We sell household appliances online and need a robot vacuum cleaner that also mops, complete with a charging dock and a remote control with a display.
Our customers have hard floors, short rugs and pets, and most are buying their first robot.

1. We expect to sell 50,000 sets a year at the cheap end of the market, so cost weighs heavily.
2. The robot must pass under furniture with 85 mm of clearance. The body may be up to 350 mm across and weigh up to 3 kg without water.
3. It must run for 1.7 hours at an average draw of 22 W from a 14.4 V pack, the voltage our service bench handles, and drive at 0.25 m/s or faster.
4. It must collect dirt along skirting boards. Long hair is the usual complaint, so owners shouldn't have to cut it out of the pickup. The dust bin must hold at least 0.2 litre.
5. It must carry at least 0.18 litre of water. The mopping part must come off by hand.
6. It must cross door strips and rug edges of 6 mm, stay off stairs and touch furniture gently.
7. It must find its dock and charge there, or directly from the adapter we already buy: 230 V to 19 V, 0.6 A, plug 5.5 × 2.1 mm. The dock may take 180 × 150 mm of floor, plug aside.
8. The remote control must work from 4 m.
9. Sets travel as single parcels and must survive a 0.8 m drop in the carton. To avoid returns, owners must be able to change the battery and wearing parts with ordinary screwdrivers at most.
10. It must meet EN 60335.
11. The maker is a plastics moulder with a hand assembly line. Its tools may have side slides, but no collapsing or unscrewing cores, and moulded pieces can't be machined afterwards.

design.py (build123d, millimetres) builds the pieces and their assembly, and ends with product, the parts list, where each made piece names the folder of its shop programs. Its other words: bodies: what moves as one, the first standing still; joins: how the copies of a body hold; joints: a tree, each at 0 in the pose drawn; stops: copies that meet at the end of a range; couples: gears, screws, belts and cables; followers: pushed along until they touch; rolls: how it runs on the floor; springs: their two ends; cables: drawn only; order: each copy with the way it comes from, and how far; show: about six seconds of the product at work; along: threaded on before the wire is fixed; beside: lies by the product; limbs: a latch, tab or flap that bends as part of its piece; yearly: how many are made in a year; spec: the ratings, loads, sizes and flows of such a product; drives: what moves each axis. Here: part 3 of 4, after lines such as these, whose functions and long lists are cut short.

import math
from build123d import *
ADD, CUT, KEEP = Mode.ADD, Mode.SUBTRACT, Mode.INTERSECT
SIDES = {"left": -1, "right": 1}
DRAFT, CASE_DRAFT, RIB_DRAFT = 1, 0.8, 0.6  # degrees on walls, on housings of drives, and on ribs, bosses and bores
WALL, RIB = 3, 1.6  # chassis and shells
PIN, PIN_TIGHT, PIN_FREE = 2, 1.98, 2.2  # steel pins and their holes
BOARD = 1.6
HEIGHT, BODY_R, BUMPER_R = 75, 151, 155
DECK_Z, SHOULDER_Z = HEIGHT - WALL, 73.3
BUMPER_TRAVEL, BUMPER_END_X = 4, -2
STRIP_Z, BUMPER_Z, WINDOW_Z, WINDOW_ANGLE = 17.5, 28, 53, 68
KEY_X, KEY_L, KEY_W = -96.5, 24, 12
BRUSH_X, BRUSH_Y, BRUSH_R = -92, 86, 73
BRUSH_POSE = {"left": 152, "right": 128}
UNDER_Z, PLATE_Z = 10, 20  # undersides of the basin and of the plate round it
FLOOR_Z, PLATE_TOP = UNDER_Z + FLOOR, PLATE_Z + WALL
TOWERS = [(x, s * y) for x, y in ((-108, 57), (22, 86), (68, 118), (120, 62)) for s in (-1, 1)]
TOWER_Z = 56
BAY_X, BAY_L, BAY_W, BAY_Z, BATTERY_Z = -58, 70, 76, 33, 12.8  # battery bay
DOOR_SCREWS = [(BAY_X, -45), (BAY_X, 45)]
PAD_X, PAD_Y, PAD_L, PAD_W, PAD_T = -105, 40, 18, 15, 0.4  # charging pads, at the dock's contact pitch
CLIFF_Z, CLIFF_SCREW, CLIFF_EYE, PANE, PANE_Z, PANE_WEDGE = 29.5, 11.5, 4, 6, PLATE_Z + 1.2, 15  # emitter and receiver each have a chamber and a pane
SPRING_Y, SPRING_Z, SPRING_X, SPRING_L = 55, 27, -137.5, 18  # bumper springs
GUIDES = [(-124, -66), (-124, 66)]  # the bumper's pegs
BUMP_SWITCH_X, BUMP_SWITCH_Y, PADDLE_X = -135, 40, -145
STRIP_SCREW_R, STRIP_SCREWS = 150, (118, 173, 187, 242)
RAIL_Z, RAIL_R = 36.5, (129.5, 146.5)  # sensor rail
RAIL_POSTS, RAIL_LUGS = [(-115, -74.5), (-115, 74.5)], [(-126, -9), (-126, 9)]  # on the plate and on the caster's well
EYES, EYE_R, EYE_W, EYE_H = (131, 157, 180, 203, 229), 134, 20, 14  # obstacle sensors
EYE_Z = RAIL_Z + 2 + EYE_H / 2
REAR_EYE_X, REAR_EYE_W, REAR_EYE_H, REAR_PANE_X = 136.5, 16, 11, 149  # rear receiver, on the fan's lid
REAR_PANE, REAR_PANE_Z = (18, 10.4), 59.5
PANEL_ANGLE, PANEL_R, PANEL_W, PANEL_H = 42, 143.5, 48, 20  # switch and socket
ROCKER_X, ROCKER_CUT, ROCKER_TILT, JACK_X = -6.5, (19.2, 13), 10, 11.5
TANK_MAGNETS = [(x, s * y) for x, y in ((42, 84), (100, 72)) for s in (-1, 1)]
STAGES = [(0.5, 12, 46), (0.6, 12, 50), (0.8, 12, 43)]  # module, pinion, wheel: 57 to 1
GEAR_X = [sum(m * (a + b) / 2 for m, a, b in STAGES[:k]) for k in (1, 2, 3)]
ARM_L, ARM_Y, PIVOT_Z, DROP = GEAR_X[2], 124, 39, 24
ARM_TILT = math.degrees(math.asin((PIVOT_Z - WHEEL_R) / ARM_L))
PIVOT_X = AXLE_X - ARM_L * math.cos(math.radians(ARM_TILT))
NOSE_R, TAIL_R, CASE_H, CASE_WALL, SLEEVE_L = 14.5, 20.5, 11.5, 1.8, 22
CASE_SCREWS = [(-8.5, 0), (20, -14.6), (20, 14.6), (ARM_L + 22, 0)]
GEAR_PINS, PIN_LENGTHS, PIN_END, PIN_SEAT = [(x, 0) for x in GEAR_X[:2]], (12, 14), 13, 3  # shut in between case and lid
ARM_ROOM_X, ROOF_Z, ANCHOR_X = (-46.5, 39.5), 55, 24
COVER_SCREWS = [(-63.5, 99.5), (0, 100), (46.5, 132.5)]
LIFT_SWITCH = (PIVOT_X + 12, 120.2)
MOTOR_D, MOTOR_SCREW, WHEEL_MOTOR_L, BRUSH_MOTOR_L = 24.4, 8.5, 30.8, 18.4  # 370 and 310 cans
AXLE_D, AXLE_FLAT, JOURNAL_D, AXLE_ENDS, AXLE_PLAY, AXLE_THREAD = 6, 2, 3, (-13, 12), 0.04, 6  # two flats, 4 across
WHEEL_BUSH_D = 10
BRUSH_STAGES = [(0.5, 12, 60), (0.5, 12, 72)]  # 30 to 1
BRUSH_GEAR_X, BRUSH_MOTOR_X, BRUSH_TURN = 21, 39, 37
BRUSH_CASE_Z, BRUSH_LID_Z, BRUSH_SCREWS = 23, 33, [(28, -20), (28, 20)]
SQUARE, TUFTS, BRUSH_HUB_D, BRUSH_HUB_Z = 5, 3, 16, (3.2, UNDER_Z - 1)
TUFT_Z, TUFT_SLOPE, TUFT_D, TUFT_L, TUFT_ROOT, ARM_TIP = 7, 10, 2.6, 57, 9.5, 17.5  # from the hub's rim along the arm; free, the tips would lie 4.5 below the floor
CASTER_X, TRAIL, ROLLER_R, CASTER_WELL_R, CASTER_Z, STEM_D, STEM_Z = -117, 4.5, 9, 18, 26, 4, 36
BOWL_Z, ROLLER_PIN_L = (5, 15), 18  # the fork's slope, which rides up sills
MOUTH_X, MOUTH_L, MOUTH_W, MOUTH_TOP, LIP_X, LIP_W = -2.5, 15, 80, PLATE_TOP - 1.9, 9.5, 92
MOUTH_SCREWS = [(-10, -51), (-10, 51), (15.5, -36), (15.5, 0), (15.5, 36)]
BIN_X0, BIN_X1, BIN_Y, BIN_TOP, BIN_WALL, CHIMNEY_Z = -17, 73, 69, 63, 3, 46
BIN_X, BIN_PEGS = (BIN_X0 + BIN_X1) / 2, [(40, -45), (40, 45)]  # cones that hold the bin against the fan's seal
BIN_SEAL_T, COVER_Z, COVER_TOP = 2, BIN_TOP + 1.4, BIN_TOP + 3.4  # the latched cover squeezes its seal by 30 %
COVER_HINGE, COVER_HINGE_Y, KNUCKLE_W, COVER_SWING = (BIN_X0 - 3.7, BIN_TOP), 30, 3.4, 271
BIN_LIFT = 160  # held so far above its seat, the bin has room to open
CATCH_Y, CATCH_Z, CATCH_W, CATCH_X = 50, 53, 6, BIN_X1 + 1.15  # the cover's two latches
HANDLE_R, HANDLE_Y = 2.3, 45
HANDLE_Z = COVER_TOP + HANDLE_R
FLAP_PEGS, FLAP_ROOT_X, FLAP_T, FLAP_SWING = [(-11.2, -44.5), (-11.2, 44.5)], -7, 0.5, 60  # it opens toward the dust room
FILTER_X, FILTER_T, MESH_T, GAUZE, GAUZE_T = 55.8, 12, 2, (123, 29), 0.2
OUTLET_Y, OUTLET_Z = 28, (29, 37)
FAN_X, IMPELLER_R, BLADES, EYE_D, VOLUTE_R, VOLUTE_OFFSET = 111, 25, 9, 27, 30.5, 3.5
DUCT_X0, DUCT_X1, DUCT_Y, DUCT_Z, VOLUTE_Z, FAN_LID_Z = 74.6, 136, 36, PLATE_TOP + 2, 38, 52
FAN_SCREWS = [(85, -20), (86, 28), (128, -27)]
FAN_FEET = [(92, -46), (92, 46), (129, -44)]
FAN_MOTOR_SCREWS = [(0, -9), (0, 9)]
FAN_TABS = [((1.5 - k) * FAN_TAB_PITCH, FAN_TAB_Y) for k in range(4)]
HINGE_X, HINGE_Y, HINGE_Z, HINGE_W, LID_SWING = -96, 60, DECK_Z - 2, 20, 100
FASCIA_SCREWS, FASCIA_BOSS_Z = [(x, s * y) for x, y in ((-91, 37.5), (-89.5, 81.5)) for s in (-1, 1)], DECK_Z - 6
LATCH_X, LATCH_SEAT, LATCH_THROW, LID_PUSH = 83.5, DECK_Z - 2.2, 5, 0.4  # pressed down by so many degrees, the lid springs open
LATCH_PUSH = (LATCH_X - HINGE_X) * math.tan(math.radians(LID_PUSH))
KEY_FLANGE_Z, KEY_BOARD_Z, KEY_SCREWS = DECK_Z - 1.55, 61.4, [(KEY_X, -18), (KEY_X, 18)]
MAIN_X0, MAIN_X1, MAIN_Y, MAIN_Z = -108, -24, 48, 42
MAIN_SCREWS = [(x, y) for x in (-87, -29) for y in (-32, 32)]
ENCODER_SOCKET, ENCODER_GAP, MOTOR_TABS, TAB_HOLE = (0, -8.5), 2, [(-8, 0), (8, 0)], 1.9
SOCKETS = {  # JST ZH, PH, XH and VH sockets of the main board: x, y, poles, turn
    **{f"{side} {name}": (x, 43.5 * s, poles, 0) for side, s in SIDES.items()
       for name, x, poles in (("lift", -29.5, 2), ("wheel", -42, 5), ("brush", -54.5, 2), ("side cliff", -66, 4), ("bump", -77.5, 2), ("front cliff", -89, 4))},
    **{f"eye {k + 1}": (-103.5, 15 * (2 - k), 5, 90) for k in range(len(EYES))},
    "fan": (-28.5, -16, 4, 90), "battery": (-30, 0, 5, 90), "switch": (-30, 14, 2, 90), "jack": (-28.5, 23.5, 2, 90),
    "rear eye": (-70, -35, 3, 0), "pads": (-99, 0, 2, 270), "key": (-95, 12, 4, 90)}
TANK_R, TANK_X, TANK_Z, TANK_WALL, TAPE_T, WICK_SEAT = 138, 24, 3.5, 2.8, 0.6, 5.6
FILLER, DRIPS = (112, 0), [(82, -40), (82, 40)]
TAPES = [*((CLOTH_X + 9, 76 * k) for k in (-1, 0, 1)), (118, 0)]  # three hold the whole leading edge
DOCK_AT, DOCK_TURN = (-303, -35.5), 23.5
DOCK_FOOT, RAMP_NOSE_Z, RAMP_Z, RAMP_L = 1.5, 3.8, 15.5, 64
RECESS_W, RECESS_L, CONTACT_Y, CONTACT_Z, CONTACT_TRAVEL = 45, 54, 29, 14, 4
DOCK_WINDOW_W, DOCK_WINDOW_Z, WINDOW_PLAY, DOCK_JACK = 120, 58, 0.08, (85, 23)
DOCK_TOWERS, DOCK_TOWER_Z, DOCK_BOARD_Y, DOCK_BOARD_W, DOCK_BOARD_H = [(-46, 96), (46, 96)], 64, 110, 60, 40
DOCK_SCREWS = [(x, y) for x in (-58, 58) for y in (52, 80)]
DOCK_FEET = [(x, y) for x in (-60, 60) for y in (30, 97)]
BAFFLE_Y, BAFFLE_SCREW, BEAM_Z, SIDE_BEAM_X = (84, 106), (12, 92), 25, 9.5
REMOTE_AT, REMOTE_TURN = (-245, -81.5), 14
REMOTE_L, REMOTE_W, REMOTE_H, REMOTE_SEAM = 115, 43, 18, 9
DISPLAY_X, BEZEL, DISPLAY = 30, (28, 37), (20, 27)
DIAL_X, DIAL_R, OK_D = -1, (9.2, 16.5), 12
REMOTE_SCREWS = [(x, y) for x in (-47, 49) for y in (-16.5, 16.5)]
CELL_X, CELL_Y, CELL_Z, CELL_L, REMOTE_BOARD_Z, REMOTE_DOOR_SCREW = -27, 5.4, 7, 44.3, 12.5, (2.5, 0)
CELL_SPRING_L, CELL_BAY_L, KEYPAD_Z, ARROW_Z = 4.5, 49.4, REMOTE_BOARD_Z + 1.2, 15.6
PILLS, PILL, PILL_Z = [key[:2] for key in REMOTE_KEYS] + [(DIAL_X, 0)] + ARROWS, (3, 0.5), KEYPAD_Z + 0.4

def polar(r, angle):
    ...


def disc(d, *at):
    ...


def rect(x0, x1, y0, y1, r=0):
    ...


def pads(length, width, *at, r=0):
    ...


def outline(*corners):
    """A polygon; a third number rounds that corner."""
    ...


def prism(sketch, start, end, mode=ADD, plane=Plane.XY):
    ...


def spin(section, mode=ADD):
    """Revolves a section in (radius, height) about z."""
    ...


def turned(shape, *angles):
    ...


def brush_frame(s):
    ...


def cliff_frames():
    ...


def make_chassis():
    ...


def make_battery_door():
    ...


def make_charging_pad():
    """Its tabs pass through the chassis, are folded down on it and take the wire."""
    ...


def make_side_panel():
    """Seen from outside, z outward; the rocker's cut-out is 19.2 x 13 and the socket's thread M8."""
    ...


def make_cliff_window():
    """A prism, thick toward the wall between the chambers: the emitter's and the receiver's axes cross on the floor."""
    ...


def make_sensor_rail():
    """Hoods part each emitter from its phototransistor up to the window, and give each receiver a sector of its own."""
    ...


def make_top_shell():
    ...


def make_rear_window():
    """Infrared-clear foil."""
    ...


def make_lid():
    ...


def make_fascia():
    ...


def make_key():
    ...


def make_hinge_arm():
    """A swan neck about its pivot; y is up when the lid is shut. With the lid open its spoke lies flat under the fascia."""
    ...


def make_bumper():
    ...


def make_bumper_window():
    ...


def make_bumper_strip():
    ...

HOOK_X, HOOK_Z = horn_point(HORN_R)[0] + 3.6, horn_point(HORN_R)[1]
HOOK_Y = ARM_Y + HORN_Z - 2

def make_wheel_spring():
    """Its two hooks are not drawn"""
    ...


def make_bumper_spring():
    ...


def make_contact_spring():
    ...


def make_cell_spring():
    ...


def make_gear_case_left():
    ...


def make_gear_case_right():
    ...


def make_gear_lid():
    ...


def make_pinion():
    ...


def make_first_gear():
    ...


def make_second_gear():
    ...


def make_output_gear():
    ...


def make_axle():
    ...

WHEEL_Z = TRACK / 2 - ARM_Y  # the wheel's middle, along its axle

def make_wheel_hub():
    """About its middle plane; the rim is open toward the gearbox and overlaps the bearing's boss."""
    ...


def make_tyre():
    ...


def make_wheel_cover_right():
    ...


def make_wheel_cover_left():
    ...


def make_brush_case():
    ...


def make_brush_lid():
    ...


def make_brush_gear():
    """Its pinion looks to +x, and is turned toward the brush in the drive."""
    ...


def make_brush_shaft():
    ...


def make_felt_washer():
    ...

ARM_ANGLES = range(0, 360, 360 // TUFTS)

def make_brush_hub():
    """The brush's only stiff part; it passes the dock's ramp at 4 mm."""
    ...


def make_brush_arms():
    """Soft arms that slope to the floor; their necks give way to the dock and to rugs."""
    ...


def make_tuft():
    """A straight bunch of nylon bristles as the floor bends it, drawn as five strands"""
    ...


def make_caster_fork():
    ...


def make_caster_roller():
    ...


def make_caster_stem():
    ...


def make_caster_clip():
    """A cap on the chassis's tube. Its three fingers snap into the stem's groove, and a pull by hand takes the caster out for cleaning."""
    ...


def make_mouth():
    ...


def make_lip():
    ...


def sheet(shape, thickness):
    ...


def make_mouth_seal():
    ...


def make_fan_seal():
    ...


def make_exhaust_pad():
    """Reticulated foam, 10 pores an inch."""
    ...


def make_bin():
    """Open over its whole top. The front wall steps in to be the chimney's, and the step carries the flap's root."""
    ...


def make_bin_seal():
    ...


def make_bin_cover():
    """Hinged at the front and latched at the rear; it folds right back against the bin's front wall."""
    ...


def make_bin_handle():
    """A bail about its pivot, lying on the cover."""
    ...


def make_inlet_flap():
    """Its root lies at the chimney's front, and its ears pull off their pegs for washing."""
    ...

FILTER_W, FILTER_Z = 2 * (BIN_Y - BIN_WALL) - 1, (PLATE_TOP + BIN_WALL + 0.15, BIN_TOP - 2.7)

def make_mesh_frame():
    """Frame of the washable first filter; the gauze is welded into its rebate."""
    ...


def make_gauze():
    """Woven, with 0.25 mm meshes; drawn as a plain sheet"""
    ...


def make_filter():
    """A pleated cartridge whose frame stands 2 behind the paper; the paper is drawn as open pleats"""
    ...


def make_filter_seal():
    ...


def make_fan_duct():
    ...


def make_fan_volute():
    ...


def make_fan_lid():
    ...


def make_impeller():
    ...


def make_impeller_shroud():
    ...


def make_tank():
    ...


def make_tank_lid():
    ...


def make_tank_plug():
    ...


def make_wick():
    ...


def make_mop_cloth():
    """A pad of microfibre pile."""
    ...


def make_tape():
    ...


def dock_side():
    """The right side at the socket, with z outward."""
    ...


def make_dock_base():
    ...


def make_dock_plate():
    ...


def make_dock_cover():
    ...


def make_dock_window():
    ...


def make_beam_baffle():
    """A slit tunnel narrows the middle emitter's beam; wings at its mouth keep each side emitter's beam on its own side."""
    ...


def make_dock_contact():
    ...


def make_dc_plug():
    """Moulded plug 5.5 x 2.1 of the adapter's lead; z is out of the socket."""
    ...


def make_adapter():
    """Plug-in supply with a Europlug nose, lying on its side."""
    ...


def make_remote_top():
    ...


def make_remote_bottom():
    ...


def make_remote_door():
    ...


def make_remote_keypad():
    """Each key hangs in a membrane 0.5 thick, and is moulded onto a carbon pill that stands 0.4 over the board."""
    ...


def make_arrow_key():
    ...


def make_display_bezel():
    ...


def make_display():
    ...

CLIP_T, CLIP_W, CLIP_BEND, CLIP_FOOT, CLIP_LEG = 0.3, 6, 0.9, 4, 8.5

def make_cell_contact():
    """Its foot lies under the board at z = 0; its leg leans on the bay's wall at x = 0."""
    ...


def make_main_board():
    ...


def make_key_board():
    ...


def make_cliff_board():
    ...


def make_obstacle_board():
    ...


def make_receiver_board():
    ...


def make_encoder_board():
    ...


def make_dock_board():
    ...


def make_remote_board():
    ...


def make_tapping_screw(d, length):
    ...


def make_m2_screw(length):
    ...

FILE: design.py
def make_round(d, length, bore=0, edge=0):
    """Pins, bushes, washers and magnets, standing on z = 0."""
    with BuildPart() as part:
        prism(disc(d) - disc(bore) if bore else disc(d), 0, length)
        if edge:
            chamfer(part.edges().filter_by(GeomType.CIRCLE), edge)
    return part.part


def make_can(d, length, screws, boss=6.4, tail=False, tabs=MOTOR_TABS):
    """A motor's case: its face on z = 0, two M2 in it, terminals behind."""
    with BuildPart() as part:
        prism(disc(d), -length, 0)
        fillet(part.edges().group_by(Axis.Z)[-1], 0.9)
        prism(disc(d + 1) - disc(d - 1), -length, 2.5 - length, CUT)
        prism(disc(boss), -length - 1.2, 1.2)
        prism(pads(0.4, 1.6, *tabs), -length - 2.5 - tail * ENCODER_GAP, -length)
        prism(disc(2, *screws), -3, 0, CUT)
        prism(disc(boss - 4.3 if boss < 7 else 3.1), -length - 2 if tail else -8, 2, CUT)
    return part.part


def make_shaft(d, start, end):
    with BuildPart() as part:
        prism(disc(d), start, end)
        chamfer(part.edges().group_by(Axis.Z)[-1], 0.2)
    return part.part


def make_battery():
    """Four 18650 cells side by side in a sleeve."""
    with BuildPart() as part:
        prism(pads(74, 20, (0, 10), r=9), -34, 34, plane=Plane.YZ)
    return part.part


def make_grommet():
    with BuildPart() as part:
        spin(outline((2.9, 0), (6, 0, 0.8), (6, 2), (4.5, 2), (4.5, 4), (6, 4), (6, 6, 0.8), (2.9, 6)))
    return part.part


def make_switch_case():
    """Subminiature microswitch 13 x 6: mounting holes 6.5 apart, lever at +y."""
    with BuildPart() as part:
        prism(rect(-6.4, 6.4, -1.5, 5, 0.4) - disc(2, (-3.25, 0), (3.25, 0)), 0, 5.8)
        prism(pads(0.5, 3.5, (-5.08, -3.25), (0, -3.25), (5.08, -3.25)), 2.3, 3.5)
        prism(rect(-2.75, -0.25, 2.2, 5) + disc(1.3, SWITCH_HINGE), 1.2, 4.6, CUT)
    return part.part


SWITCH_HINGE, SWITCH_SWING = (-5.4, 5.3), 10.5


def make_switch_lever():
    with BuildPart() as part:
        prism(Pos(*SWITCH_HINGE) * turned(disc(1.2) + rect(0, 10.8, -0.15, 0.15), 12.5) + rect(-2.3, -0.7, 4, 6.05), 1.3, 4.5)
    return part.part


def make_rocker_housing():
    length, width = ROCKER_CUT
    with BuildPart() as part:
        prism(pads(21, 15, r=1), 0, 2)
        prism(pads(length - 0.3, width - 0.3), -12.5, 0)
        wedge = outline((length / 2 - 0.2, -0.8), (length / 2 + 0.55, -2.9), (length / 2 - 0.2, -8.1))
        prism(wedge + wedge.mirror(Plane.YZ), -2.9, 2.9, plane=Plane.XZ)
        prism(pads(length - 2.3, width - 1.7), -4.6, 2, CUT)
        prism(disc(1.3, (0, 1)), 0.4 - width / 2, width / 2 - 0.4, CUT, Plane.XZ)
        prism(pads(0.8, 4.8, (0, 0), (7, 0)), -20, -12.5)
    return part.part


def make_rocker():
    r, half = ROCKER_CUT[0] / 2 - 1.3, ROCKER_CUT[1] / 2
    top = 1.3 + r * math.tan(math.radians(ROCKER_TILT))
    with BuildPart() as part:
        prism(Pos(0, 1) * turned(disc(2 * r) & outline((0, 1.3), (r, top), (r, -2), (-r, -2), (-r, top)), ROCKER_TILT), 1 - half, half - 1, plane=Plane.XZ)
        prism(disc(1.2, (0, 1)), 0.45 - half, half - 0.45, plane=Plane.XZ)
    return part.part


def make_latch_housing():
    """Push-push latch, snapped into an 8.2 mm square hole in a panel 2 thick."""
    wedge = outline((3.9, -1.9), (4.6, -2.3), (3.9, -6))
    with BuildPart() as part:
        prism(pads(11, 11, r=1), 0, 0.8)
        prism(pads(8, 8), -13.5, 0)
        prism(wedge + wedge.mirror(Plane.YZ), -2, 2, plane=Plane.YZ)
        prism(disc(6.1), DECK_Z - LATCH_SEAT - 11 - LATCH_PUSH, 1, CUT)
    return part.part


def make_jack():
    with BuildPart() as part:
        spin(outline((0, -13), (3.25, -13), (3.25, -8), (4, -8), (4, 0), (5, 0), (5, 2), (2.8, 2), (2.8, -7.6), (1, -7.6), (1, 0.5), (0, 0.5)))
    return part.part


def make_jack_nut():
    return sheet(outline(*[polar(11 / math.sqrt(3), a) for a in range(0, 360, 60)]) - disc(8), 2)


def make_tact_body():
    with BuildPart() as part:
        prism(pads(6, 6), 0, 3.5)
        prism(pads(9, 0.7, (0, -2.25), (0, 2.25)), 0, 0.3)
        prism(disc(3.6), 2.25, 3.5, CUT)
    return part.part


def make_cell():
    with BuildPart() as part:
        spin(outline((0, 0), (5.15, 0, 0.5), (5.15, CELL_L - 1.2, 0.5), (1.85, CELL_L - 1.2), (1.85, CELL_L), (0, CELL_L)))
    return part.part


def make_foot():
    with BuildPart() as part:
        spin(outline((0, 0), (5, 0), (4.2, -DOCK_FOOT), (0, -DOCK_FOOT)))
    return part.part


# ---------------------------------------------------------------- places

def frame(origin, x_dir, z_dir):
    return Plane(origin, x_dir, z_dir).location


def down(points, z):
    return [Pos(x, y, z) for x, y in points]


def up(points, z):
    return [Location((x, y, z), (180, 0, 0)) for x, y in points]


def upright(r, angle, z):
    """Facing outward, with y up."""
    return frame((*polar(r, angle), z), (*polar(1, angle + 90), 0), (*polar(1, angle), 0))


def switch_frame(x, y, z, s):
    """Lying on a shelf at z, with its lever toward -x and the lever's tip outboard."""
    return frame((x, s * y, z + (s < 0) * 5.8), (0, s, 0), (0, 0, s))


def spot(place, *point):
    return [round(v, 3) for v in (place * Pos(*point)).position]


def way(place, *direction):
    return [round(b - a, 4) for a, b in zip(place.position, (place * Pos(*direction)).position)]


ARMS = [frame((PIVOT_X, s * ARM_Y, PIVOT_Z), (polar(1, ARM_TILT)[0], 0, -polar(1, ARM_TILT)[1]), (0, s, 0)) for s in (-1, 1)]
AXLES = [arm * Pos(ARM_L, 0, 0) for arm in ARMS]
ENCODERS = [arm * Location((0, 0, -WHEEL_MOTOR_L - ENCODER_GAP), turn) for arm, turn in zip(ARMS, ((180, 0, 0), (0, 180, 0)))]
DRIVES = [brush_frame(s) for s in (-1, 1)]
BRUSH_MOTORS = [drive * Location((BRUSH_MOTOR_X, 0, BRUSH_LID_Z + 2), (0, 180, 0)) for drive in DRIVES]
BRUSHES = [Location((BRUSH_X, s * BRUSH_Y, 0), (0, 0, BRUSH_POSE[side])) for side, s in SIDES.items()]
SWITCHES = [switch_frame(*LIFT_SWITCH, ROOF_Z + 2, s) for s in (-1, 1)] + [switch_frame(BUMP_SWITCH_X, BUMP_SWITCH_Y, PLATE_TOP, s) for s in (-1, 1)]
OBSTACLE_BOARDS = [upright(EYE_R, a, EYE_Z) for a in EYES]
PANEL = upright(PANEL_R, PANEL_ANGLE, PLATE_TOP + PANEL_H / 2)
RECEIVER_BOARD = upright(REAR_EYE_X, 0, FAN_LID_Z + 2 + REAR_EYE_H / 2)
FILTERS = upright(FILTER_X, 0, sum(FILTER_Z) / 2) * Rot(RIB_DRAFT, 0, 0)  # parallel to the bin's wall
FAN_MOTOR = Location((FAN_X, 0, FAN_LID_Z + 2), (0, 180, 0))
DOCK = Location((*DOCK_AT, 0), (0, 0, DOCK_TURN))
DOCK_SOCKET = DOCK * dock_side().location * Location((0, 0, -0.3 - (DOCK_JACK[1] - RAMP_Z) * math.tan(math.radians(DRAFT))), (-DRAFT, 0, 0))
DOCK_BOARD = DOCK * frame((0, DOCK_BOARD_Y + BOARD, RAMP_Z + DOCK_BOARD_H / 2), (1, 0, 0), (0, -1, 0))
REMOTE = Location((*REMOTE_AT, 0), (0, 0, REMOTE_TURN))
CELL_CONTACTS = [(CELL_X + e * CELL_BAY_L / 2, s * CELL_Y, 90 + 90 * e) for e in (-1, 1) for s in (-1, 1)]
CELL_SEATS = [REMOTE * Location((CELL_X - s * (CELL_BAY_L / 2 - CLIP_T), s * CELL_Y, CELL_Z), (0, 90 * s, 0)) for s in (-1, 1)]  # the minus ends
ADAPTER = Location((20, 190, 0), (0, 0, 180))

if __name__ == "__main__":
    st29 = {length: make_tapping_screw(2.9, length) for length in (6.5, 8, 9.5, 19, 25)}
    st22 = {length: make_tapping_screw(2.2, length) for length in (6.5, 9.5, 16)}
    m2, axle_screw = make_m2_screw(4), make_m2_screw(5)
    motor_screws = [(0, -MOTOR_SCREW), (0, MOTOR_SCREW)]
    magnet, short_pin, pinion, jack, jack_nut = make_round(8, 3, edge=0.15), make_round(PIN, 8, edge=0.2), make_pinion(), make_jack(), make_jack_nut()

    def each(piece, places):
        return [place * piece for place in places]

    def on(frames, *places):
        return [f * p for f in frames for p in places]

    assembly = Compound(children=[
        Pos() * make_chassis(),  # Chassis-1
        Pos() * make_top_shell(),  # Top shell-1
        Pos() * make_fascia(),  # Fascia-1
        *each(st22[6.5], up(FASCIA_SCREWS, FASCIA_BOSS_Z - 2)),  # Fascia screw
        Pos() * make_lid(),  # Lid-1
        *each(make_hinge_arm(), [frame((HINGE_X, s * HINGE_Y, HINGE_Z), (1, 0, 0), (0, -1, 0)) for s in (-1, 1)]),  # Hinge arm
        Pos(LATCH_X, 0, DECK_Z) * make_round(6, 1.5, edge=0.15),  # Lid magnet-1
        Pos(LATCH_X, 0, LATCH_SEAT) * make_latch_housing(),  # Lid latch-1
        Pos(LATCH_X, 0, DECK_Z - 11) * make_round(6, 11, edge=0.3),  # Lid latch plunger-1
        upright(REAR_PANE_X, 0, REAR_PANE_Z) * make_rear_window(),  # Rear window-1
        Pos(KEY_X, 0, 0) * make_key(),  # Key-1
        Pos(0, 0, KEY_BOARD_Z) * make_key_board(),  # Key board-1
        Pos(KEY_X, 0, KEY_BOARD_Z + BOARD) * make_tact_body(),  # Key switch-1
        Pos(KEY_X, 0, KEY_BOARD_Z + BOARD + 2.5) * make_round(3.5, 2.5),  # Key switch button-1
        *each(st22[6.5], up(KEY_SCREWS, KEY_BOARD_Z)),  # Key board screw
        *each(st29[9.5], up(TOWERS, TOWER_Z - WALL)),  # Shell screw
        Pos() * make_bumper(),  # Bumper-1
        Pos() * make_bumper_window(),  # Bumper window-1
        Pos() * make_bumper_strip(),  # Bumper strip-1
        *each(st22[16], up([polar(STRIP_SCREW_R, a) for a in STRIP_SCREWS], STRIP_Z)),  # Strip screw
        *each(make_bumper_spring(), [Location((SPRING_X, s * SPRING_Y, SPRING_Z), (0, 90, 0)) for s in (-1, 1)]),  # Bumper spring
        *each(make_switch_case(), SWITCHES),  # Microswitch
        *each(make_switch_lever(), SWITCHES),  # Microswitch lever
        ARMS[0] * make_gear_case_left(),  # Gear case left-1
        ARMS[1] * make_gear_case_right(),  # Gear case right-1
        *each(make_gear_lid(), ARMS),  # Gear lid
        *each(st22[9.5], on(ARMS, *down(CASE_SCREWS, CASE_H + CASE_WALL))),  # Gear lid screw
        *each(make_can(MOTOR_D, WHEEL_MOTOR_L, motor_screws, tail=True), ARMS),  # Wheel motor
        *each(make_shaft(2, -WHEEL_MOTOR_L - ENCODER_GAP - 7, 7), ARMS),  # Wheel motor shaft
        *each(m2, on(ARMS, *down(motor_screws, 2)) + on(BRUSH_MOTORS, *down(motor_screws, 2)) + on([FAN_MOTOR], *down(FAN_MOTOR_SCREWS, 2))),  # Motor screw
        *each(pinion, on(ARMS + BRUSH_MOTORS, Pos(0, 0, 2.4))),  # Pinion
        *each(make_encoder_board(), ENCODERS),  # Encoder board
        *each(make_round(10, 3, 1.98), on(ENCODERS, Pos(0, 0, 3.7))),  # Encoder magnet
        *each(make_round(PIN, PIN_LENGTHS[0], edge=0.2), on(ARMS, Pos(*GEAR_PINS[0], PIN_END - PIN_LENGTHS[0]))),  # First gear pin
        *each(make_round(PIN, PIN_LENGTHS[1], edge=0.2), on(ARMS, Pos(*GEAR_PINS[1], PIN_END - PIN_LENGTHS[1]))),  # Second gear pin
        *each(make_first_gear(), on(ARMS, Pos(GEAR_X[0], 0, 0))),  # First gear
        *each(make_second_gear(), on(ARMS, Pos(GEAR_X[1], 0, 0))),  # Second gear
        *each(make_output_gear(), AXLES),  # Output gear
        *each(make_axle(), AXLES),  # Axle

        *each(make_round(WHEEL_BUSH_D, 5, AXLE_D, 0.3), on(AXLES, Pos(0, 0, -4))),  # Wheel bush
        *each(make_round(6, 4, JOURNAL_D, 0.2), on(AXLES, Pos(0, 0, 8.3))),  # Lid bush
        *each(make_wheel_hub(), on(AXLES, Pos(0, 0, WHEEL_Z))),  # Wheel hub
        *each(make_tyre(), on(AXLES, Pos(0, 0, WHEEL_Z))),  # Tyre
        *each(make_round(7, 0.5, 2.2), on(AXLES, Pos(0, 0, AXLE_ENDS[0] - 0.6))),  # Axle washer
        *each(axle_screw, on(AXLES, *up([(0, 0)], AXLE_ENDS[0] - 0.6))),  # Axle screw
        Pos() * make_wheel_cover_left(),  # Wheel cover left-1
        Pos() * make_wheel_cover_right(),  # Wheel cover right-1
        *each(st29[9.5], down([(x, s * y) for s in (-1, 1) for x, y in COVER_SCREWS], PIVOT_Z + 2.5)),  # Cover screw
        *each(make_wheel_spring(), [Location((HOOK_X, s * HOOK_Y, HOOK_Z), (0, 90, 0)) for s in (-1, 1)]),  # Wheel spring
        *each(make_brush_case(), DRIVES),  # Brush case
        *each(make_brush_lid(), DRIVES),  # Brush lid
        *each(make_can(MOTOR_D, BRUSH_MOTOR_L, motor_screws), BRUSH_MOTORS),  # Brush motor
        *each(make_shaft(2, -7, 7), BRUSH_MOTORS),  # Brush motor shaft
        *each(make_round(PIN, PIN_LENGTHS[0], edge=0.2), on(DRIVES, Pos(BRUSH_GEAR_X, 0, BRUSH_CASE_Z + 2 - PIN_SEAT))),  # Brush gear pin
        *each(make_brush_gear(), on(DRIVES, Location((BRUSH_GEAR_X, 0, 0), (0, 0, 180)))),  # Brush gear
        *each(make_brush_shaft(), BRUSHES),  # Brush shaft
        *each(st29[19], on(DRIVES, *down(BRUSH_SCREWS, BRUSH_LID_Z + 2))),  # Brush drive screw
        *each(make_felt_washer(), on(BRUSHES, Pos(0, 0, UNDER_Z - 1.1))),  # Felt washer
        *each(make_brush_hub(), BRUSHES),  # Brush hub
        *each(make_brush_arms(), BRUSHES),  # Brush arms
        *each(make_tuft(), on(BRUSHES, *[Rot(0, 0, a) for a in ARM_ANGLES])),  # Tuft
        *each(st22[6.5], on(BRUSHES, *up([(0, 0)], 4.2))),  # Brush screw
        Pos(CASTER_X, 0, 0) * make_caster_fork(),  # Caster fork-1
        Pos(CASTER_X, 0, 0) * make_caster_stem(),  # Caster stem-1
        Pos(CASTER_X, 0, 0) * make_caster_clip(),  # Caster clip-1
        Location((CASTER_X + TRAIL, 0, ROLLER_R), (90, 0, 0)) * make_caster_roller(),  # Caster roller-1
        Location((CASTER_X + TRAIL, ROLLER_PIN_L / 2, ROLLER_R), (90, 0, 0)) * make_round(PIN, ROLLER_PIN_L, edge=0.2),  # Roller pin-1
        Pos() * make_mouth(),  # Mouth-1
        Pos(LIP_X, 0, 0) * make_lip(),  # Mouth lip-1
        *each(st22[9.5], up(MOUTH_SCREWS, UNDER_Z - 2.8)),  # Mouth screw
        Pos(MOUTH_X, 0, MOUTH_TOP) * make_mouth_seal(),  # Mouth seal-1
        Pos() * make_bin(),  # Bin-1
        Pos(0, 0, COVER_Z - BIN_SEAL_T) * make_bin_seal(),  # Bin seal-1
        Pos() * make_bin_cover(),  # Bin cover-1
        Pos(BIN_X, 0, HANDLE_Z) * make_bin_handle(),  # Bin handle-1
        *each(short_pin, [Location((BIN_X, s * (HANDLE_Y - 0.8) + 4, HANDLE_Z), (90, 0, 0)) for s in (-1, 1)]),  # Handle pin
        *each(short_pin, [Location((COVER_HINGE[0], s * (COVER_HINGE_Y - 0.3) + 4, COVER_HINGE[1]), (90, 0, 0)) for s in (-1, 1)]),  # Cover pin
        Pos(0, 0, CHIMNEY_Z) * make_inlet_flap(),  # Inlet flap-1
        FILTERS * Pos(0, 0, -MESH_T) * make_mesh_frame(),  # Mesh filter-1
        FILTERS * Pos(0, 0, -MESH_T) * make_gauze(),  # Filter gauze-1
        FILTERS * make_filter(),  # Pleated filter-1
        FILTERS * Pos(0, 0, FILTER_T) * make_filter_seal(),  # Filter seal-1
        upright(DUCT_X0 - 2.9, 0, sum(OUTLET_Z) / 2) * make_fan_seal(),  # Fan seal-1
        Pos() * make_fan_duct(),  # Fan duct-1
        Pos() * make_fan_volute(),  # Fan volute-1
        Pos() * make_fan_lid(),  # Fan lid-1
        Pos(FAN_X, 0, 0) * make_impeller(),  # Impeller-1
        Pos(FAN_X, 0, 0) * make_impeller_shroud(),  # Impeller shroud-1
        FAN_MOTOR * make_can(30, 12, FAN_MOTOR_SCREWS, boss=8, tabs=FAN_TABS),  # Fan motor-1
        FAN_MOTOR * make_shaft(3, -7, 10),  # Fan motor shaft-1
        *each(st29[25], down(FAN_SCREWS, FAN_LID_Z + 2)),  # Fan screw
        *each(make_grommet(), down(FAN_FEET, PLATE_TOP)),  # Fan grommet
        *each(make_round(7, 0.5, 3.2), down(FAN_FEET, PLATE_TOP + 6)),  # Fan washer
        *each(st29[6.5], down(FAN_FEET, PLATE_TOP + 6.5)),  # Fan foot screw
        Pos(0, 24.5, 0) * upright(DUCT_X1, 0, VOLUTE_Z + 8) * make_exhaust_pad(),  # Exhaust pad-1
        Pos(0, 0, MAIN_Z) * make_main_board(),  # Main board-1
        *each(st29[8], down(MAIN_SCREWS, MAIN_Z + BOARD)),  # Main board screw
        Pos(BAY_X, 0, BATTERY_Z) * make_battery(),  # Battery-1
        Pos() * make_battery_door(),  # Battery door-1
        *each(st29[9.5], up(DOOR_SCREWS, UNDER_Z)),  # Door screw
        *each(make_charging_pad(), down([(PAD_X, -PAD_Y), (PAD_X, PAD_Y)], UNDER_Z)),  # Charging pad
        *each(make_cliff_window(), on(cliff_frames(), *[Location((0, 0, PANE_Z), (0, 0, a)) for a in (0, 180)])),  # Cliff window
        *each(make_cliff_board(), on(cliff_frames(), Location((0, 0, CLIFF_Z + BOARD), (180, 0, 0)))),  # Cliff board
        *each(st22[9.5], on(cliff_frames(), Pos(CLIFF_SCREW, 0, CLIFF_Z + BOARD))),  # Cliff screw
        Pos(0, 0, RAIL_Z) * make_sensor_rail(),  # Sensor rail-1
        *each(st22[6.5], down(RAIL_POSTS + RAIL_LUGS, RAIL_Z + 2)),  # Rail screw
        *each(make_obstacle_board(), OBSTACLE_BOARDS),  # Obstacle board
        RECEIVER_BOARD * make_receiver_board(),  # Receiver board-1
        PANEL * make_side_panel(),  # Side panel-1
        PANEL * Pos(ROCKER_X, 0, 0) * make_rocker_housing(),  # Power switch-1
        PANEL * Pos(ROCKER_X, 0, 0) * make_rocker(),  # Power switch rocker-1
        *each(jack, [PANEL * Pos(JACK_X, 0, 0), DOCK_SOCKET]),  # Charging socket
        *each(jack_nut, [PANEL * Pos(JACK_X, 0, -4), DOCK_SOCKET * Pos(0, 0, -4)]),  # Socket nut
        Pos() * make_tank(),  # Tank-1
        Pos() * make_tank_lid(),  # Tank lid-1
        Pos(*FILLER, PLATE_Z - 2.5) * make_tank_plug(),  # Tank plug-1
        *each(magnet, down(TANK_MAGNETS, PLATE_Z) + down(TANK_MAGNETS, PLATE_Z - 3)),  # Tank magnet
        *each(make_wick(), down(DRIPS, TANK_Z - 0.2)),  # Wick
        *each(make_tape(), down(TAPES, TANK_Z + TAPE_T)),  # Hook tape
        *each(make_tape(), down(TAPES, TANK_Z)),  # Loop tape
        Pos() * make_mop_cloth(),  # Mop cloth-1
        DOCK * make_dock_base(),  # Dock base-1
        DOCK * make_dock_plate(),  # Dock plate-1
        DOCK * make_dock_cover(),  # Dock cover-1
        DOCK * make_dock_window(),  # Dock window-1
        DOCK * Pos(0, 0, RAMP_Z) * make_beam_baffle(),  # Beam baffle-1
        DOCK_BOARD * make_dock_board(),  # Dock board-1
        *each(make_dock_contact(), on([DOCK], *down([(-PAD_Y, CONTACT_Y), (PAD_Y, CONTACT_Y)], CONTACT_Z - 7))),  # Dock contact
        *each(make_contact_spring(), on([DOCK], *down([(-PAD_Y, CONTACT_Y), (PAD_Y, CONTACT_Y)], DOCK_FOOT + 1.5))),  # Contact spring
        *each(st29[9.5], on([DOCK], *up(DOCK_TOWERS, DOCK_TOWER_Z - 2))),  # Dock cover screw
        *each(st22[6.5], on([DOCK], *up(DOCK_SCREWS, DOCK_FOOT + 1), Pos(*BAFFLE_SCREW, RAMP_Z + 1.6))),  # Dock screw
        *each(make_foot(), on([DOCK], *down(DOCK_FEET, DOCK_FOOT))),  # Dock foot
        DOCK_SOCKET * Pos(0, 0, 2) * make_dc_plug(),  # Adapter plug-1
        ADAPTER * make_adapter(),  # Adapter-1
        REMOTE * make_remote_bottom(),  # Remote bottom-1
        REMOTE * make_remote_top(),  # Remote top-1
        REMOTE * make_remote_door(),  # Remote door-1
        REMOTE * Pos(0, 0, REMOTE_BOARD_Z) * make_remote_board(),  # Remote board-1
        REMOTE * make_remote_keypad(),  # Remote keypad-1
        *each(make_round(*PILL), on([REMOTE], *down(PILLS, PILL_Z))),  # Carbon pill
        *each(make_arrow_key(), on([REMOTE], *[Location((DIAL_X, 0, 0), (0, 0, a)) for a in range(0, 360, 90)])),  # Arrow key
        REMOTE * Pos(DISPLAY_X, 0, KEYPAD_Z) * make_display(),  # Display-1
        REMOTE * Pos(DISPLAY_X, 0, REMOTE_H - 1) * make_display_bezel(),  # Display bezel-1
        *each(make_cell(), on(CELL_SEATS, Pos(0, 0, CELL_SPRING_L))),  # Cell
        *each(make_cell_spring(), CELL_SEATS),  # Cell spring
        *each(make_cell_contact(), on([REMOTE], *[Location((x, y, REMOTE_BOARD_Z), (0, 0, a)) for x, y, a in CELL_CONTACTS])),  # Cell contact
        *each(st22[9.5], on([REMOTE], *up(REMOTE_SCREWS, 2.2))),  # Remote screw
        *each(st22[6.5], on([REMOTE], *up([REMOTE_DOOR_SCREW], 1.9))),  # Remote door screw
    ])


# ---------------------------------------------------------------- product

def made(name, material, finish, **more):
    return {name: {"folder": name.lower().replace(" ", "_"), "material": material, "finish": finish, **more}}


def bought(name, sold_as, **more):
    return {name: {"bought": sold_as, **more}}


def copies(name, first, last=None):
    return [f"{name}-{k}" for k in range(first, (last or first) + 1)]


def tapped(points):
    return [{"male": False, "d": 2, "pitch": 0.4, "from": [x, y, 0], "to": [x, y, -3]} for x, y in points]


def put(names, source=(0, 0, 1), travel=60, **more):
    return {"put": [names] if isinstance(names, str) else names, "from": list(source), "travel": travel, **more}


ABOVE, BELOW = (0, 0, 1), (0, 0, -1)
BLACK, GLOSS, DOCK_GREY, PALE, WHITE = "#1c1c1e plastic", "#0c0c0e plastic", "#303234 plastic", "#e4e6da plastic", "#f0eee6 plastic"
WHEEL_MOTOR = "brushed DC motor 370, 12 V, 6000 rpm, 3.6 mN m, with knurled shaft and rear shaft"
BRUSH_MOTOR = "brushed DC motor 310, 12 V, 5600 rpm, 1 mN m, with knurled shaft"
FAN_UNIT = "brushless blower motor with driver, speed signal and knurled shaft, 14.4 V 14 W, 15000 rpm"
MICROSWITCH = "snap-action lever microswitch, case 12.8 x 6.5 x 5.8, 1 A"
ROCKER = "rectangular rocker switch 21 x 15, cut-out 19.2 x 13, 1-pole, 10 A"
PUSH_LATCH = "miniature snap-in push-push latch 8 x 8 x 14 with steel-capped plunger for a magnet, 5 mm throw"
TACT = "SMD tact switch 6 x 6, 5 high, 160 gf"
ADAPTER_UNIT = "plug-in power supply 230 V to 19 V, 0.6 A, 11 W, DC plug 5.5 x 2.1"

PIECES = {}
for entry in [
    made("Top shell", "ABS V0", GLOSS), *(made(n, "ABS V0", BLACK) for n in ("Chassis", "Battery door")), *(made(n, "ABS", GLOSS) for n in ("Bumper", "Bumper strip")),
    *(made(n, "PA6-GF30", BLACK) for n in ("Gear case left", "Gear case right", "Gear lid", "Wheel cover left", "Wheel cover right")),
    *(made(n, "ABS", BLACK) for n in ("Side panel", "Sensor rail", "Wheel hub", "Fan duct", "Fan volute", "Fan lid", "Beam baffle", "Dock plate")),
    *(made(n, "ABS", DOCK_GREY) for n in ("Dock base", "Dock cover")),
    *(made(n, "ABS", "#8d9094 plastic") for n in ("Impeller", "Impeller shroud")),
    *(made(n, "ABS", "clear") for n in ("Bin", "Bin cover")),
    *(made(n, "ABS", "#3a4652 plastic") for n in ("Tank", "Tank lid")),
    *(made(n, "ABS", PALE) for n in ("Remote top", "Remote bottom", "Remote door")),
    made("Lid", "PC", "#aeb4b6 plastic"), made("Mouth", "ABS", "#e08a1e plastic"), made("Bin handle", "ABS", "#e08a1e plastic"), made("Arrow key", "ABS", "#4a4f4c plastic"),
    made("Fascia", "PC", "#14171c plastic"), made("Key", "PC", "#2c3038 plastic"), made("Bumper window", "PC", "#1e2024 plastic"), made("Dock window", "PC", "#050608 plastic"),
    made("Hinge arm", "PC", BLACK), made("Cliff window", "PC", "clear"), made("Rear window", "PC", "#1e2024 plastic"), made("Display bezel", "PC", "#343a4c plastic"),
    *(made(n, "acetal (POM)", WHITE) for n in ("First gear", "Output gear", "Brush gear")),
    *(made(n, "PA6", WHITE) for n in ("Second gear", "Brush shaft")),
    *(made(n, "acetal (POM)", BLACK) for n in ("Caster fork", "Brush case", "Brush lid")), made("Caster roller", "acetal (POM)", WHITE), made("Brush hub", "PP", BLACK), made("Mesh filter", "PP", WHITE),
    made("Caster clip", "acetal (POM)", WHITE, flexible=True), made("Brush arms", "TPE", "black rubber"), made("Tyre", "TPE", "#3c3c3e rubber"), made("Mouth lip", "rubber EPDM", "black rubber"),
    made("Inlet flap", "silicone", "#d8d8d4 rubber"), made("Tank plug", "silicone", "#d8d8d4 rubber"), made("Remote keypad", "silicone", "#7f9fe6 rubber"),
    *(made(n, "foam", "dark grey foam") for n in ("Mouth seal", "Bin seal", "Filter seal", "Fan seal", "Exhaust pad")),
    made("Felt washer", "felt", "grey felt"), made("Wick", "felt", "white felt"), made("Mop cloth", "fabric", "#b9c4cc fabric"),
    made("Pinion", "brass C360", "brass"), made("Caster stem", "cold-heading steel C10C", "zinc steel"),
    made("Axle", "free-cutting steel 11SMnPb30", "steel", threads=[{"male": False, "d": 2, "pitch": 0.4, "from": [0, 0, AXLE_ENDS[0]], "to": [0, 0, AXLE_ENDS[0] + AXLE_THREAD]}]),
    made("Charging pad", "brass C260", "nickel", set=True), made("Dock contact", "brass C260", "nickel"), made("Cell contact", "phosphor bronze", "nickel"),
    *(made(n, "spring steel", "steel") for n in ("Wheel spring", "Bumper spring", "Contact spring")), made("Cell spring", "spring steel", "nickel"),
    *(made(n, "FR4", "green plastic") for n in ("Main board", "Key board", "Cliff board", "Obstacle board", "Receiver board", "Encoder board", "Dock board", "Remote board")),
    *(bought(n, "TAPPING 2.9x9.5") for n in ("Shell screw", "Cover screw", "Door screw", "Dock cover screw")),
    bought("Main board screw", "TAPPING 2.9x8"), bought("Fan foot screw", "TAPPING 2.9x6.5"),
    *(bought(n, "TAPPING 2.2x9.5") for n in ("Gear lid screw", "Mouth screw", "Cliff screw", "Remote screw")),
    *(bought(n, "TAPPING 2.2x6.5") for n in ("Key board screw", "Fascia screw", "Brush screw", "Rail screw", "Dock screw", "Remote door screw")),
    bought("Brush drive screw", "TAPPING 2.9x19"), bought("Fan screw", "TAPPING 2.9x25"), bought("Strip screw", "TAPPING 2.2x16"),
    bought("Motor screw", "ISO7045 M2x4"), bought("Axle screw", "ISO7045 M2x5"),  # both set with threadlocker
    bought("Fan washer", "ISO7089 M3"),
    bought("Axle washer", "large washer 2.2 x 7 x 0.5", material="steel", finish="zinc steel", grams=0.14),
    *(bought(n, "ISO2338 2x12") for n in ("First gear pin", "Brush gear pin")), bought("Second gear pin", "ISO2338 2x14"),
    *(bought(n, f"steel pin 2 x {length}, knurled at one end", material="steel", finish="nickel", grams=0.025 * length) for n, length in (("Roller pin", ROLLER_PIN_L), ("Handle pin", 8), ("Cover pin", 8))),
    bought("Lid magnet", "MAGNET 6x1.5"), bought("Tank magnet", "MAGNET 8x3"), bought("Dock foot", "FOOT 10x1.5"), bought("Cell", "CELL AAA"),
    bought("Wheel bush", "sintered bronze bush 6 x 10 x 5", material="sintered bronze", finish="bronze", grams=1.65),
    bought("Lid bush", "sintered bronze bush 3 x 6 x 4", material="sintered bronze", finish="bronze", grams=0.55),
    bought("Wheel motor", WHEEL_MOTOR, material="steel", finish="zinc steel", grams=52, threads=tapped([(0, -MOTOR_SCREW), (0, MOTOR_SCREW)])),
    bought("Wheel motor shaft", WHEEL_MOTOR, material="steel", finish="steel", grams=1.1),
    bought("Brush motor", BRUSH_MOTOR, material="steel", finish="zinc steel", grams=29, threads=tapped([(0, -MOTOR_SCREW), (0, MOTOR_SCREW)])),
    bought("Brush motor shaft", BRUSH_MOTOR, material="steel", finish="steel", grams=0.4),
    bought("Fan motor", FAN_UNIT, material="steel", finish="zinc steel", grams=42, threads=tapped(FAN_MOTOR_SCREWS)),
    bought("Fan motor shaft", FAN_UNIT, material="steel", finish="steel", grams=1),
    bought("Encoder magnet", "bonded ferrite encoder ring 10 x 2 x 3, 6 poles", material="plastic-bonded ferrite", finish="dark grey plastic", grams=0.8),
    bought("Microswitch", MICROSWITCH, material="pbt", finish="black plastic", grams=0.52), bought("Microswitch lever", MICROSWITCH, material="stainless steel 301", finish="stainless steel", grams=0.1),
    bought("Power switch", ROCKER, material="pa66", finish="black plastic", grams=2.8), bought("Power switch rocker", ROCKER, material="pa66", finish="black plastic", grams=0.9),
    bought("Lid latch", PUSH_LATCH, material="pom", finish="black plastic", grams=0.9), bought("Lid latch plunger", PUSH_LATCH, material="pom", finish="grey plastic", grams=0.6),
    bought("Key switch", TACT, material="pa6", finish="black plastic", grams=0.25), bought("Key switch button", TACT, material="pom", finish="grey plastic", grams=0.03),
    bought("Charging socket", "JACK 5.5x2.1"),
    bought("Socket nut", "panel nut M8 x 1, 11 across flats", material="brass", finish="nickel", grams=0.9, threads=[{"male": False, "d": 8, "pitch": 1, "from": [0, 0, 0], "to": [0, 0, 2]}]),
    bought("Battery", "lithium-ion battery pack 4S 18650, 14.4 V 3000 mAh, with protection board and thermistor", material="lithium cells", finish="#2a5fb4 plastic", grams=200),
    bought("Pleated filter", "pleated filter cartridge 131 x 34 x 12", material="filter paper", finish="white paper", grams=14),
    bought("Filter gauze", "woven PP filter gauze, 0.25 mm mesh, 123 x 29", material="PP", finish="white fabric", grams=0.3),
    bought("Carbon pill", "conductive carbon-silicone contact pill 3 x 0.5", material="silicone", finish="black rubber", grams=0.005),
    bought("Tuft", f"nylon bristle tuft {TUFT_D} x {TUFT_L}", material="nylon", finish="black plastic", grams=0.4),
    bought("Fan grommet", "rubber grommet for a 9 mm hole, 9 x 5.8, 2 mm panel", material="rubber", finish="black rubber", grams=0.5),
    *(bought(n, "hook-and-loop fastener 15 x 74", material="nylon", finish="black plastic", grams=0.35) for n in ("Hook tape", "Loop tape")),
    bought("Display", "segment LCD glass 23 x 30, 4 commons x 9 segments, with zebra strip", material="glass", finish="#b4b2b4 plastic", grams=4),
    bought("Adapter", ADAPTER_UNIT, material="black plastic", finish="black plastic", grams=75),
    bought("Adapter plug", "moulded DC plug 5.5 x 2.1 of the power supply's lead", material="pvc", finish="black plastic", grams=5),
]:
    PIECES.update(entry)

BODIES, JOINTS, COUPLES, FOLLOWERS, JOINS, SPRINGS, STOPS, DRIVEN, ORDER, CABLES = {"frame": ["Chassis-1"]}, [], [], [], [], [], [], [], [], []


def joint(name, kind, parent, members, at, axis, **more):
    BODIES[name] = members
    JOINTS.append({"name": name, "type": kind, "on": parent, "moves": name, "at": list(at), "axis": list(axis), **more})


def gearing(chain, stages):
    """Couples from a driven joint back to its motor; chain lists each joint with its gear."""
    for (slow, wheel), (fast, pinion), (_, small, large) in zip(chain, chain[1:], stages[::-1]):
        COUPLES.append({"follows": fast, "drive": slow, "ratio": -large / small, "between": [pinion, wheel]})


def cable(d, colour, *points):
    """A point is (x, y, z) on the frame or (body, point, direction); without a direction it follows its neighbours."""
    places = [p[1] if isinstance(p[0], str) else p for p in points]
    heading = lambda k: [b - a for a, b in zip(places[max(k - 1, 0)], places[min(k + 1, len(places) - 1)])]
    CABLES.append({"d": d, "finish": f"{colour} rubber", "through": [[p[0], list(p[1]), list(p[2])] if isinstance(p[0], str) else ["frame", list(p), heading(k)] for k, p in enumerate(points)]})


def harness(cores, d, start, *route, colours=None):
    """Wires side by side, pin 1 to pin 1, with a half twist where the rows run opposite ways. An end is (body, point, direction, step from one terminal to the next)."""
    *route, end = route
    places = [Vector(p) for p in (start[1], *route, end[1])]
    steps = [Vector(start[3])]
    for step in [(b - a).cross(Vector(ABOVE)).normalized() * (d + 0.1) for a, b in zip(places, places[2:])]:
        steps.append(step if step.dot(steps[-1]) >= 0 else -step)
    if steps[-1].dot(Vector(end[3])) < 0:
        steps[-1] = (places[-1] - places[-3]).normalized().cross(steps[-1])
    steps.append(Vector(end[3]))
    for k, colour in enumerate(colours or ["red", *("yellow", "green", "blue")[:cores - 2], "black"]):
        first, *between, last = [tuple(place + step * (k - (cores - 1) / 2)) for place, step in zip(places, steps)]
        cable(d, colour, (start[0], first, start[2]), *between, (end[0], last, end[2]))


def socket(name, pitch=2, height=6):
    x, y, _, turn = SOCKETS[name]
    return "frame", (x, y, MAIN_Z + BOARD + height), ABOVE, (*polar(pitch, turn), 0)


def terminals(place, point, heading, pitch, body="frame"):
    """A row of terminals along the x of a part; point and heading are in its own axes."""
    return body, spot(place, *point), way(place, *heading), way(place, pitch, 0, 0)


WHEEL_RATIO = math.prod(large / small for _, small, large in STAGES)
for n, (side, s) in enumerate(SIDES.items(), 1):
    arm, drive, outboard, inboard = ARMS[n - 1], DRIVES[n - 1], (0, s, 0), (0, -s, 0)
    case, cover = f"Gear case {side}-1", f"Wheel cover {side}-1"
    c = lambda name, count=1: copies(name, count * (n - 1) + 1, count * n)
    one = lambda name, skip=0: f"{name}-{n + skip}"

    # wheel module: the spring pulls the horn back, which swings the wheel down
    joint(f"{side} arm", "hinge", "frame", [case, *map(one, ("Gear lid", "Wheel motor", "Encoder board", "Wheel bush", "Lid bush", "First gear pin", "Second gear pin")), *c("Gear lid screw", 4), *c("Motor screw", 2)],
          spot(arm, 0, 0, 0), (0, 1, 0), range=[0, DROP], lifted=True)
    joint(f"{side} wheel", "hinge", f"{side} arm", [*map(one, ("Axle", "Output gear", "Wheel hub", "Tyre", "Axle washer", "Axle screw"))], spot(arm, ARM_L, 0, WHEEL_Z), (0, -1, 0))
    joint(f"{side} second gear", "hinge", f"{side} arm", [one("Second gear")], spot(arm, GEAR_X[1], 0, 7), (0, -1, 0))
    joint(f"{side} first gear", "hinge", f"{side} arm", [one("First gear")], spot(arm, GEAR_X[0], 0, 7), (0, -1, 0))
    joint(f"{side} wheel rotor", "hinge", f"{side} arm", [*map(one, ("Wheel motor shaft", "Pinion", "Encoder magnet"))], spot(arm, 0, 0, 0), (0, -1, 0))
    gearing([(f"{side} wheel", one("Output gear")), (f"{side} second gear", one("Second gear")), (f"{side} first gear", one("First gear")), (f"{side} wheel rotor", one("Pinion"))], STAGES)
    DRIVEN.append({"joint": f"{side} wheel", "by": [one("Wheel motor"), one("Wheel motor shaft")], "rated": 0.16, "peak": 0.47, "speed": round(5000 * 6 / WHEEL_RATIO)})
    STOPS += [{"joint": f"{side} arm", "at": at, "between": [case, cover]} for at in (0, DROP)]
    SPRINGS.append({"copy": one("Wheel spring"), "from": [f"{side} arm", [HOOK_X, s * HOOK_Y, HOOK_Z]], "to": ["frame", [ANCHOR_X, s * HOOK_Y, HOOK_Z]]})
    SPRINGS.append({"copy": one("Bumper spring"), "from": ["bumper", [SPRING_X, s * SPRING_Y, SPRING_Z]], "to": ["frame", [SPRING_X + SPRING_L, s * SPRING_Y, SPRING_Z]]})
    for skip, name, cam, shelf in ((0, "lift switch", case, cover), (2, "bump switch", "Bumper strip-1", "Chassis-1")):
        place = SWITCHES[n - 1 + skip]
        joint(f"{side} {name}", "hinge", "frame", [one("Microswitch lever", skip)], spot(place, *SWITCH_HINGE, 2.9), way(place, 0, 0, -1), range=[0, SWITCH_SWING])
        FOLLOWERS.append({"joint": f"{side} {name}", "between": [one("Microswitch lever", skip), cam], "toward": -1})
        JOINS.append([one("Microswitch", skip), shelf, "press"])
    JOINS += [[one(a), one(b), "press"] for a, b in (("Pinion", "Wheel motor shaft"), ("Encoder magnet", "Wheel motor shaft"), ("Output gear", "Axle"), ("Lid bush", "Gear lid"), ("Brush gear pin", "Brush case"))]
    JOINS += [[one(name), case, "press"] for name in ("Wheel bush", "First gear pin", "Second gear pin")]
    JOINS += [[one("Encoder board"), one("Wheel motor"), "solder"], [one("Tyre"), one("Wheel hub"), "overmould"]]
    ORDER += [
        {"group": f"{side} gear lid", "steps": [put(one("Gear lid")), put(one("Lid bush"), inboard, 10)]},
        {"group": f"{side} tyred wheel", "steps": [put(one("Wheel hub")), put(one("Tyre"), inboard, 20)]},
        {"group": f"{side} wheel module", "steps": [
            put(case), put(one("Wheel bush"), inboard, 10), put([one("Wheel motor"), one("Wheel motor shaft")], inboard, 40), put(c("Motor screw", 2), outboard, 20), put(one("Pinion"), outboard, 20),
            put(one("Encoder board"), inboard, 15), put(one("Encoder magnet"), inboard, 10), put([one("First gear pin"), one("Second gear pin")], outboard, 20), put(one("Axle"), outboard, 30),
            *(put(one(gear), outboard, 20) for gear in ("Output gear", "First gear", "Second gear")), put(f"@{side} gear lid", outboard, 10), put(c("Gear lid screw", 4), outboard, 15),
            put(f"@{side} tyred wheel", inboard, 45), put(one("Axle washer"), inboard, 10), put(one("Axle screw"), inboard, 15)]}]

    # side brush
    joint(f"{side} brush", "hinge", "frame", [*map(one, ("Brush shaft", "Brush hub", "Brush arms", "Brush screw", "Felt washer")), *c("Tuft", TUFTS)], spot(drive, 0, 0, 20), (0, 0, s))
    joint(f"{side} brush gear", "hinge", "frame", [one("Brush gear")], spot(drive, BRUSH_GEAR_X, 0, 29), (0, 0, s))
    joint(f"{side} brush rotor", "hinge", "frame", [one("Brush motor shaft"), one("Pinion", 2)], spot(drive, BRUSH_MOTOR_X, 0, 35), (0, 0, s))
    gearing([(f"{side} brush", one("Brush shaft")), (f"{side} brush gear", one("Brush gear")), (f"{side} brush rotor", one("Pinion", 2))], BRUSH_STAGES)
    DRIVEN.append({"joint": f"{side} brush", "by": [one("Brush motor"), one("Brush motor shaft")], "rated": 0.025, "peak": 0.13, "speed": 960})
    JOINS += [[one("Pinion", 2), one("Brush motor shaft"), "press"], *([one("Brush arms"), insert, "overmould"] for insert in (one("Brush hub"), *c("Tuft", TUFTS)))]
    ORDER += [
        {"group": f"{side} brush motor", "steps": [put(one("Brush lid")), put([one("Brush motor"), one("Brush motor shaft")]), put(copies("Motor screw", 2 * n + 3, 2 * n + 4), BELOW, 10), put(one("Pinion", 2), BELOW, 10)]},
        {"group": f"{side} brush drive", "steps": [put(one("Brush case")), put(one("Brush gear pin")), put(one("Brush shaft")), put(one("Brush gear")), put(f"@{side} brush motor")]},
        {"group": f"{side} tufted brush", "steps": [put([one("Brush hub"), *c("Tuft", TUFTS)]), put(one("Brush arms"))]}]

    # dock contact
    joint(f"{side} contact", "slide", "frame", [one("Dock contact")], spot(DOCK, s * PAD_Y, CONTACT_Y, CONTACT_Z), BELOW, range=[0, CONTACT_TRAVEL])
    SPRINGS.append({"copy": one("Contact spring"), "from": ["frame", spot(DOCK, s * PAD_Y, CONTACT_Y, DOCK_FOOT + 1.5)], "to": [f"{side} contact", spot(DOCK, s * PAD_Y, CONTACT_Y, CONTACT_Z - 1.5)]})
    STOPS += [{"joint": f"{side} contact", "at": at, "between": [one("Dock contact"), other]} for at, other in ((0, "Dock base-1"), (CONTACT_TRAVEL, "Dock plate-1"))]
    JOINS += [[one("Charging pad"), "Chassis-1", "stake"], [one("Hinge arm"), "Lid-1", "glue"], [one("Handle pin"), "Bin handle-1", "press"], [one("Cover pin"), "Bin cover-1", "press"], [one("Wick"), "Tank-1", "press"]]

joint("caster swivel", "hinge", "frame", ["Caster fork-1", "Caster stem-1", "Roller pin-1"], (CASTER_X, 0, CASTER_Z), ABOVE)
joint("caster roller", "hinge", "caster swivel", ["Caster roller-1"], (CASTER_X + TRAIL, 0, ROLLER_R), (0, -1, 0))
joint("fan", "hinge", "frame", ["Fan motor shaft-1", "Impeller-1", "Impeller shroud-1"], (FAN_X, 0, FAN_LID_Z), BELOW)
joint("bumper", "slide", "frame", ["Bumper-1", "Bumper window-1", "Bumper strip-1", *copies("Strip screw", 1, 4)], (GUIDES[0][0], 0, PLATE_TOP), (1, 0, 0), range=[0, BUMPER_TRAVEL])  # hit at one side, it also yaws in its slots
joint("lid", "hinge", "frame", ["Lid-1", *copies("Hinge arm", 1, 2), "Lid magnet-1"], (HINGE_X, 0, HINGE_Z), (0, -1, 0), range=[-LID_PUSH, LID_SWING], holds_by="hand")
joint("lid latch", "slide", "frame", ["Lid latch plunger-1"], (LATCH_X, 0, DECK_Z), ABOVE, range=[-LATCH_PUSH, LATCH_THROW])
FOLLOWERS.append({"joint": "lid latch", "between": ["Lid latch plunger-1", "Lid magnet-1"], "toward": 1})
joint("bin", "slide", "frame", ["Bin-1", "Inlet flap-1", "Mesh filter-1", "Filter gauze-1", "Pleated filter-1", "Filter seal-1"], (BIN_X, 0, BIN_TOP), ABOVE, range=[0, BIN_LIFT], after={"lid": LID_SWING}, comes_out=True, holds_by="hand")
joint("bin cover", "hinge", "bin", ["Bin cover-1", "Bin seal-1", *copies("Cover pin", 1, 2)], (COVER_HINGE[0], 0, COVER_HINGE[1]), (0, -1, 0), range=[0, COVER_SWING],
      after={"lid": LID_SWING, "bin": BIN_LIFT, "left latch": 7, "right latch": 7}, holds_by=["Bin cover-1", "Bin-1"])
joint("handle", "hinge", "bin cover", ["Bin handle-1", *copies("Handle pin", 1, 2)], (BIN_X, 0, HANDLE_Z), (0, -1, 0), range=[0, 183], after={"lid": LID_SWING}, holds_by="hand")

joint("key", "slide", "frame", ["Key-1", "Key switch button-1"], (KEY_X, 0, HEIGHT), BELOW, range=[0, 0.25], holds_by="hand")
joint("power switch", "hinge", "frame", ["Power switch rocker-1"], spot(PANEL, ROCKER_X, 0, 1), way(PANEL, 0, 1, 0), range=[0, 2 * ROCKER_TILT], holds_by=["Power switch-1", "Power switch rocker-1"])
DRIVEN.append({"joint": "fan", "by": ["Fan motor-1", "Fan motor shaft-1"], "rated": 0.007, "peak": 0.015, "speed": 90000})
STOPS += [{"joint": "bumper", "at": at, "between": ["Bumper strip-1", "Chassis-1"]} for at in (0, BUMPER_TRAVEL)]
STOPS += [{"joint": "lid", "at": LID_SWING, "between": ["Hinge arm-1", "Fascia-1"]}, {"joint": "bin cover", "at": COVER_SWING, "between": ["Bin cover-1", "Bin-1"]}]
LIMBS = [{"name": "flap", "of": "Inlet flap-1", "box": [[FLAP_ROOT_X + 1.6, -43, -1], [8, 43, 2]], "at": [FLAP_ROOT_X + 1.6, 0, CHIMNEY_Z + FLAP_T / 2], "axis": [0, -1, 0], "range": [0, FLAP_SWING]},
         *({"name": f"{side} latch", "of": "Bin cover-1", "box": [[BIN_X1 + 0.1, s * CATCH_Y - 7, CATCH_Z - 4], [BIN_X1 + 4, s * CATCH_Y + 7, COVER_Z - 0.2]],
            "at": [BIN_X1 + 1, s * CATCH_Y, COVER_Z - 0.2], "axis": [0, -1, 0], "range": [0, 7]} for side, s in SIDES.items())]
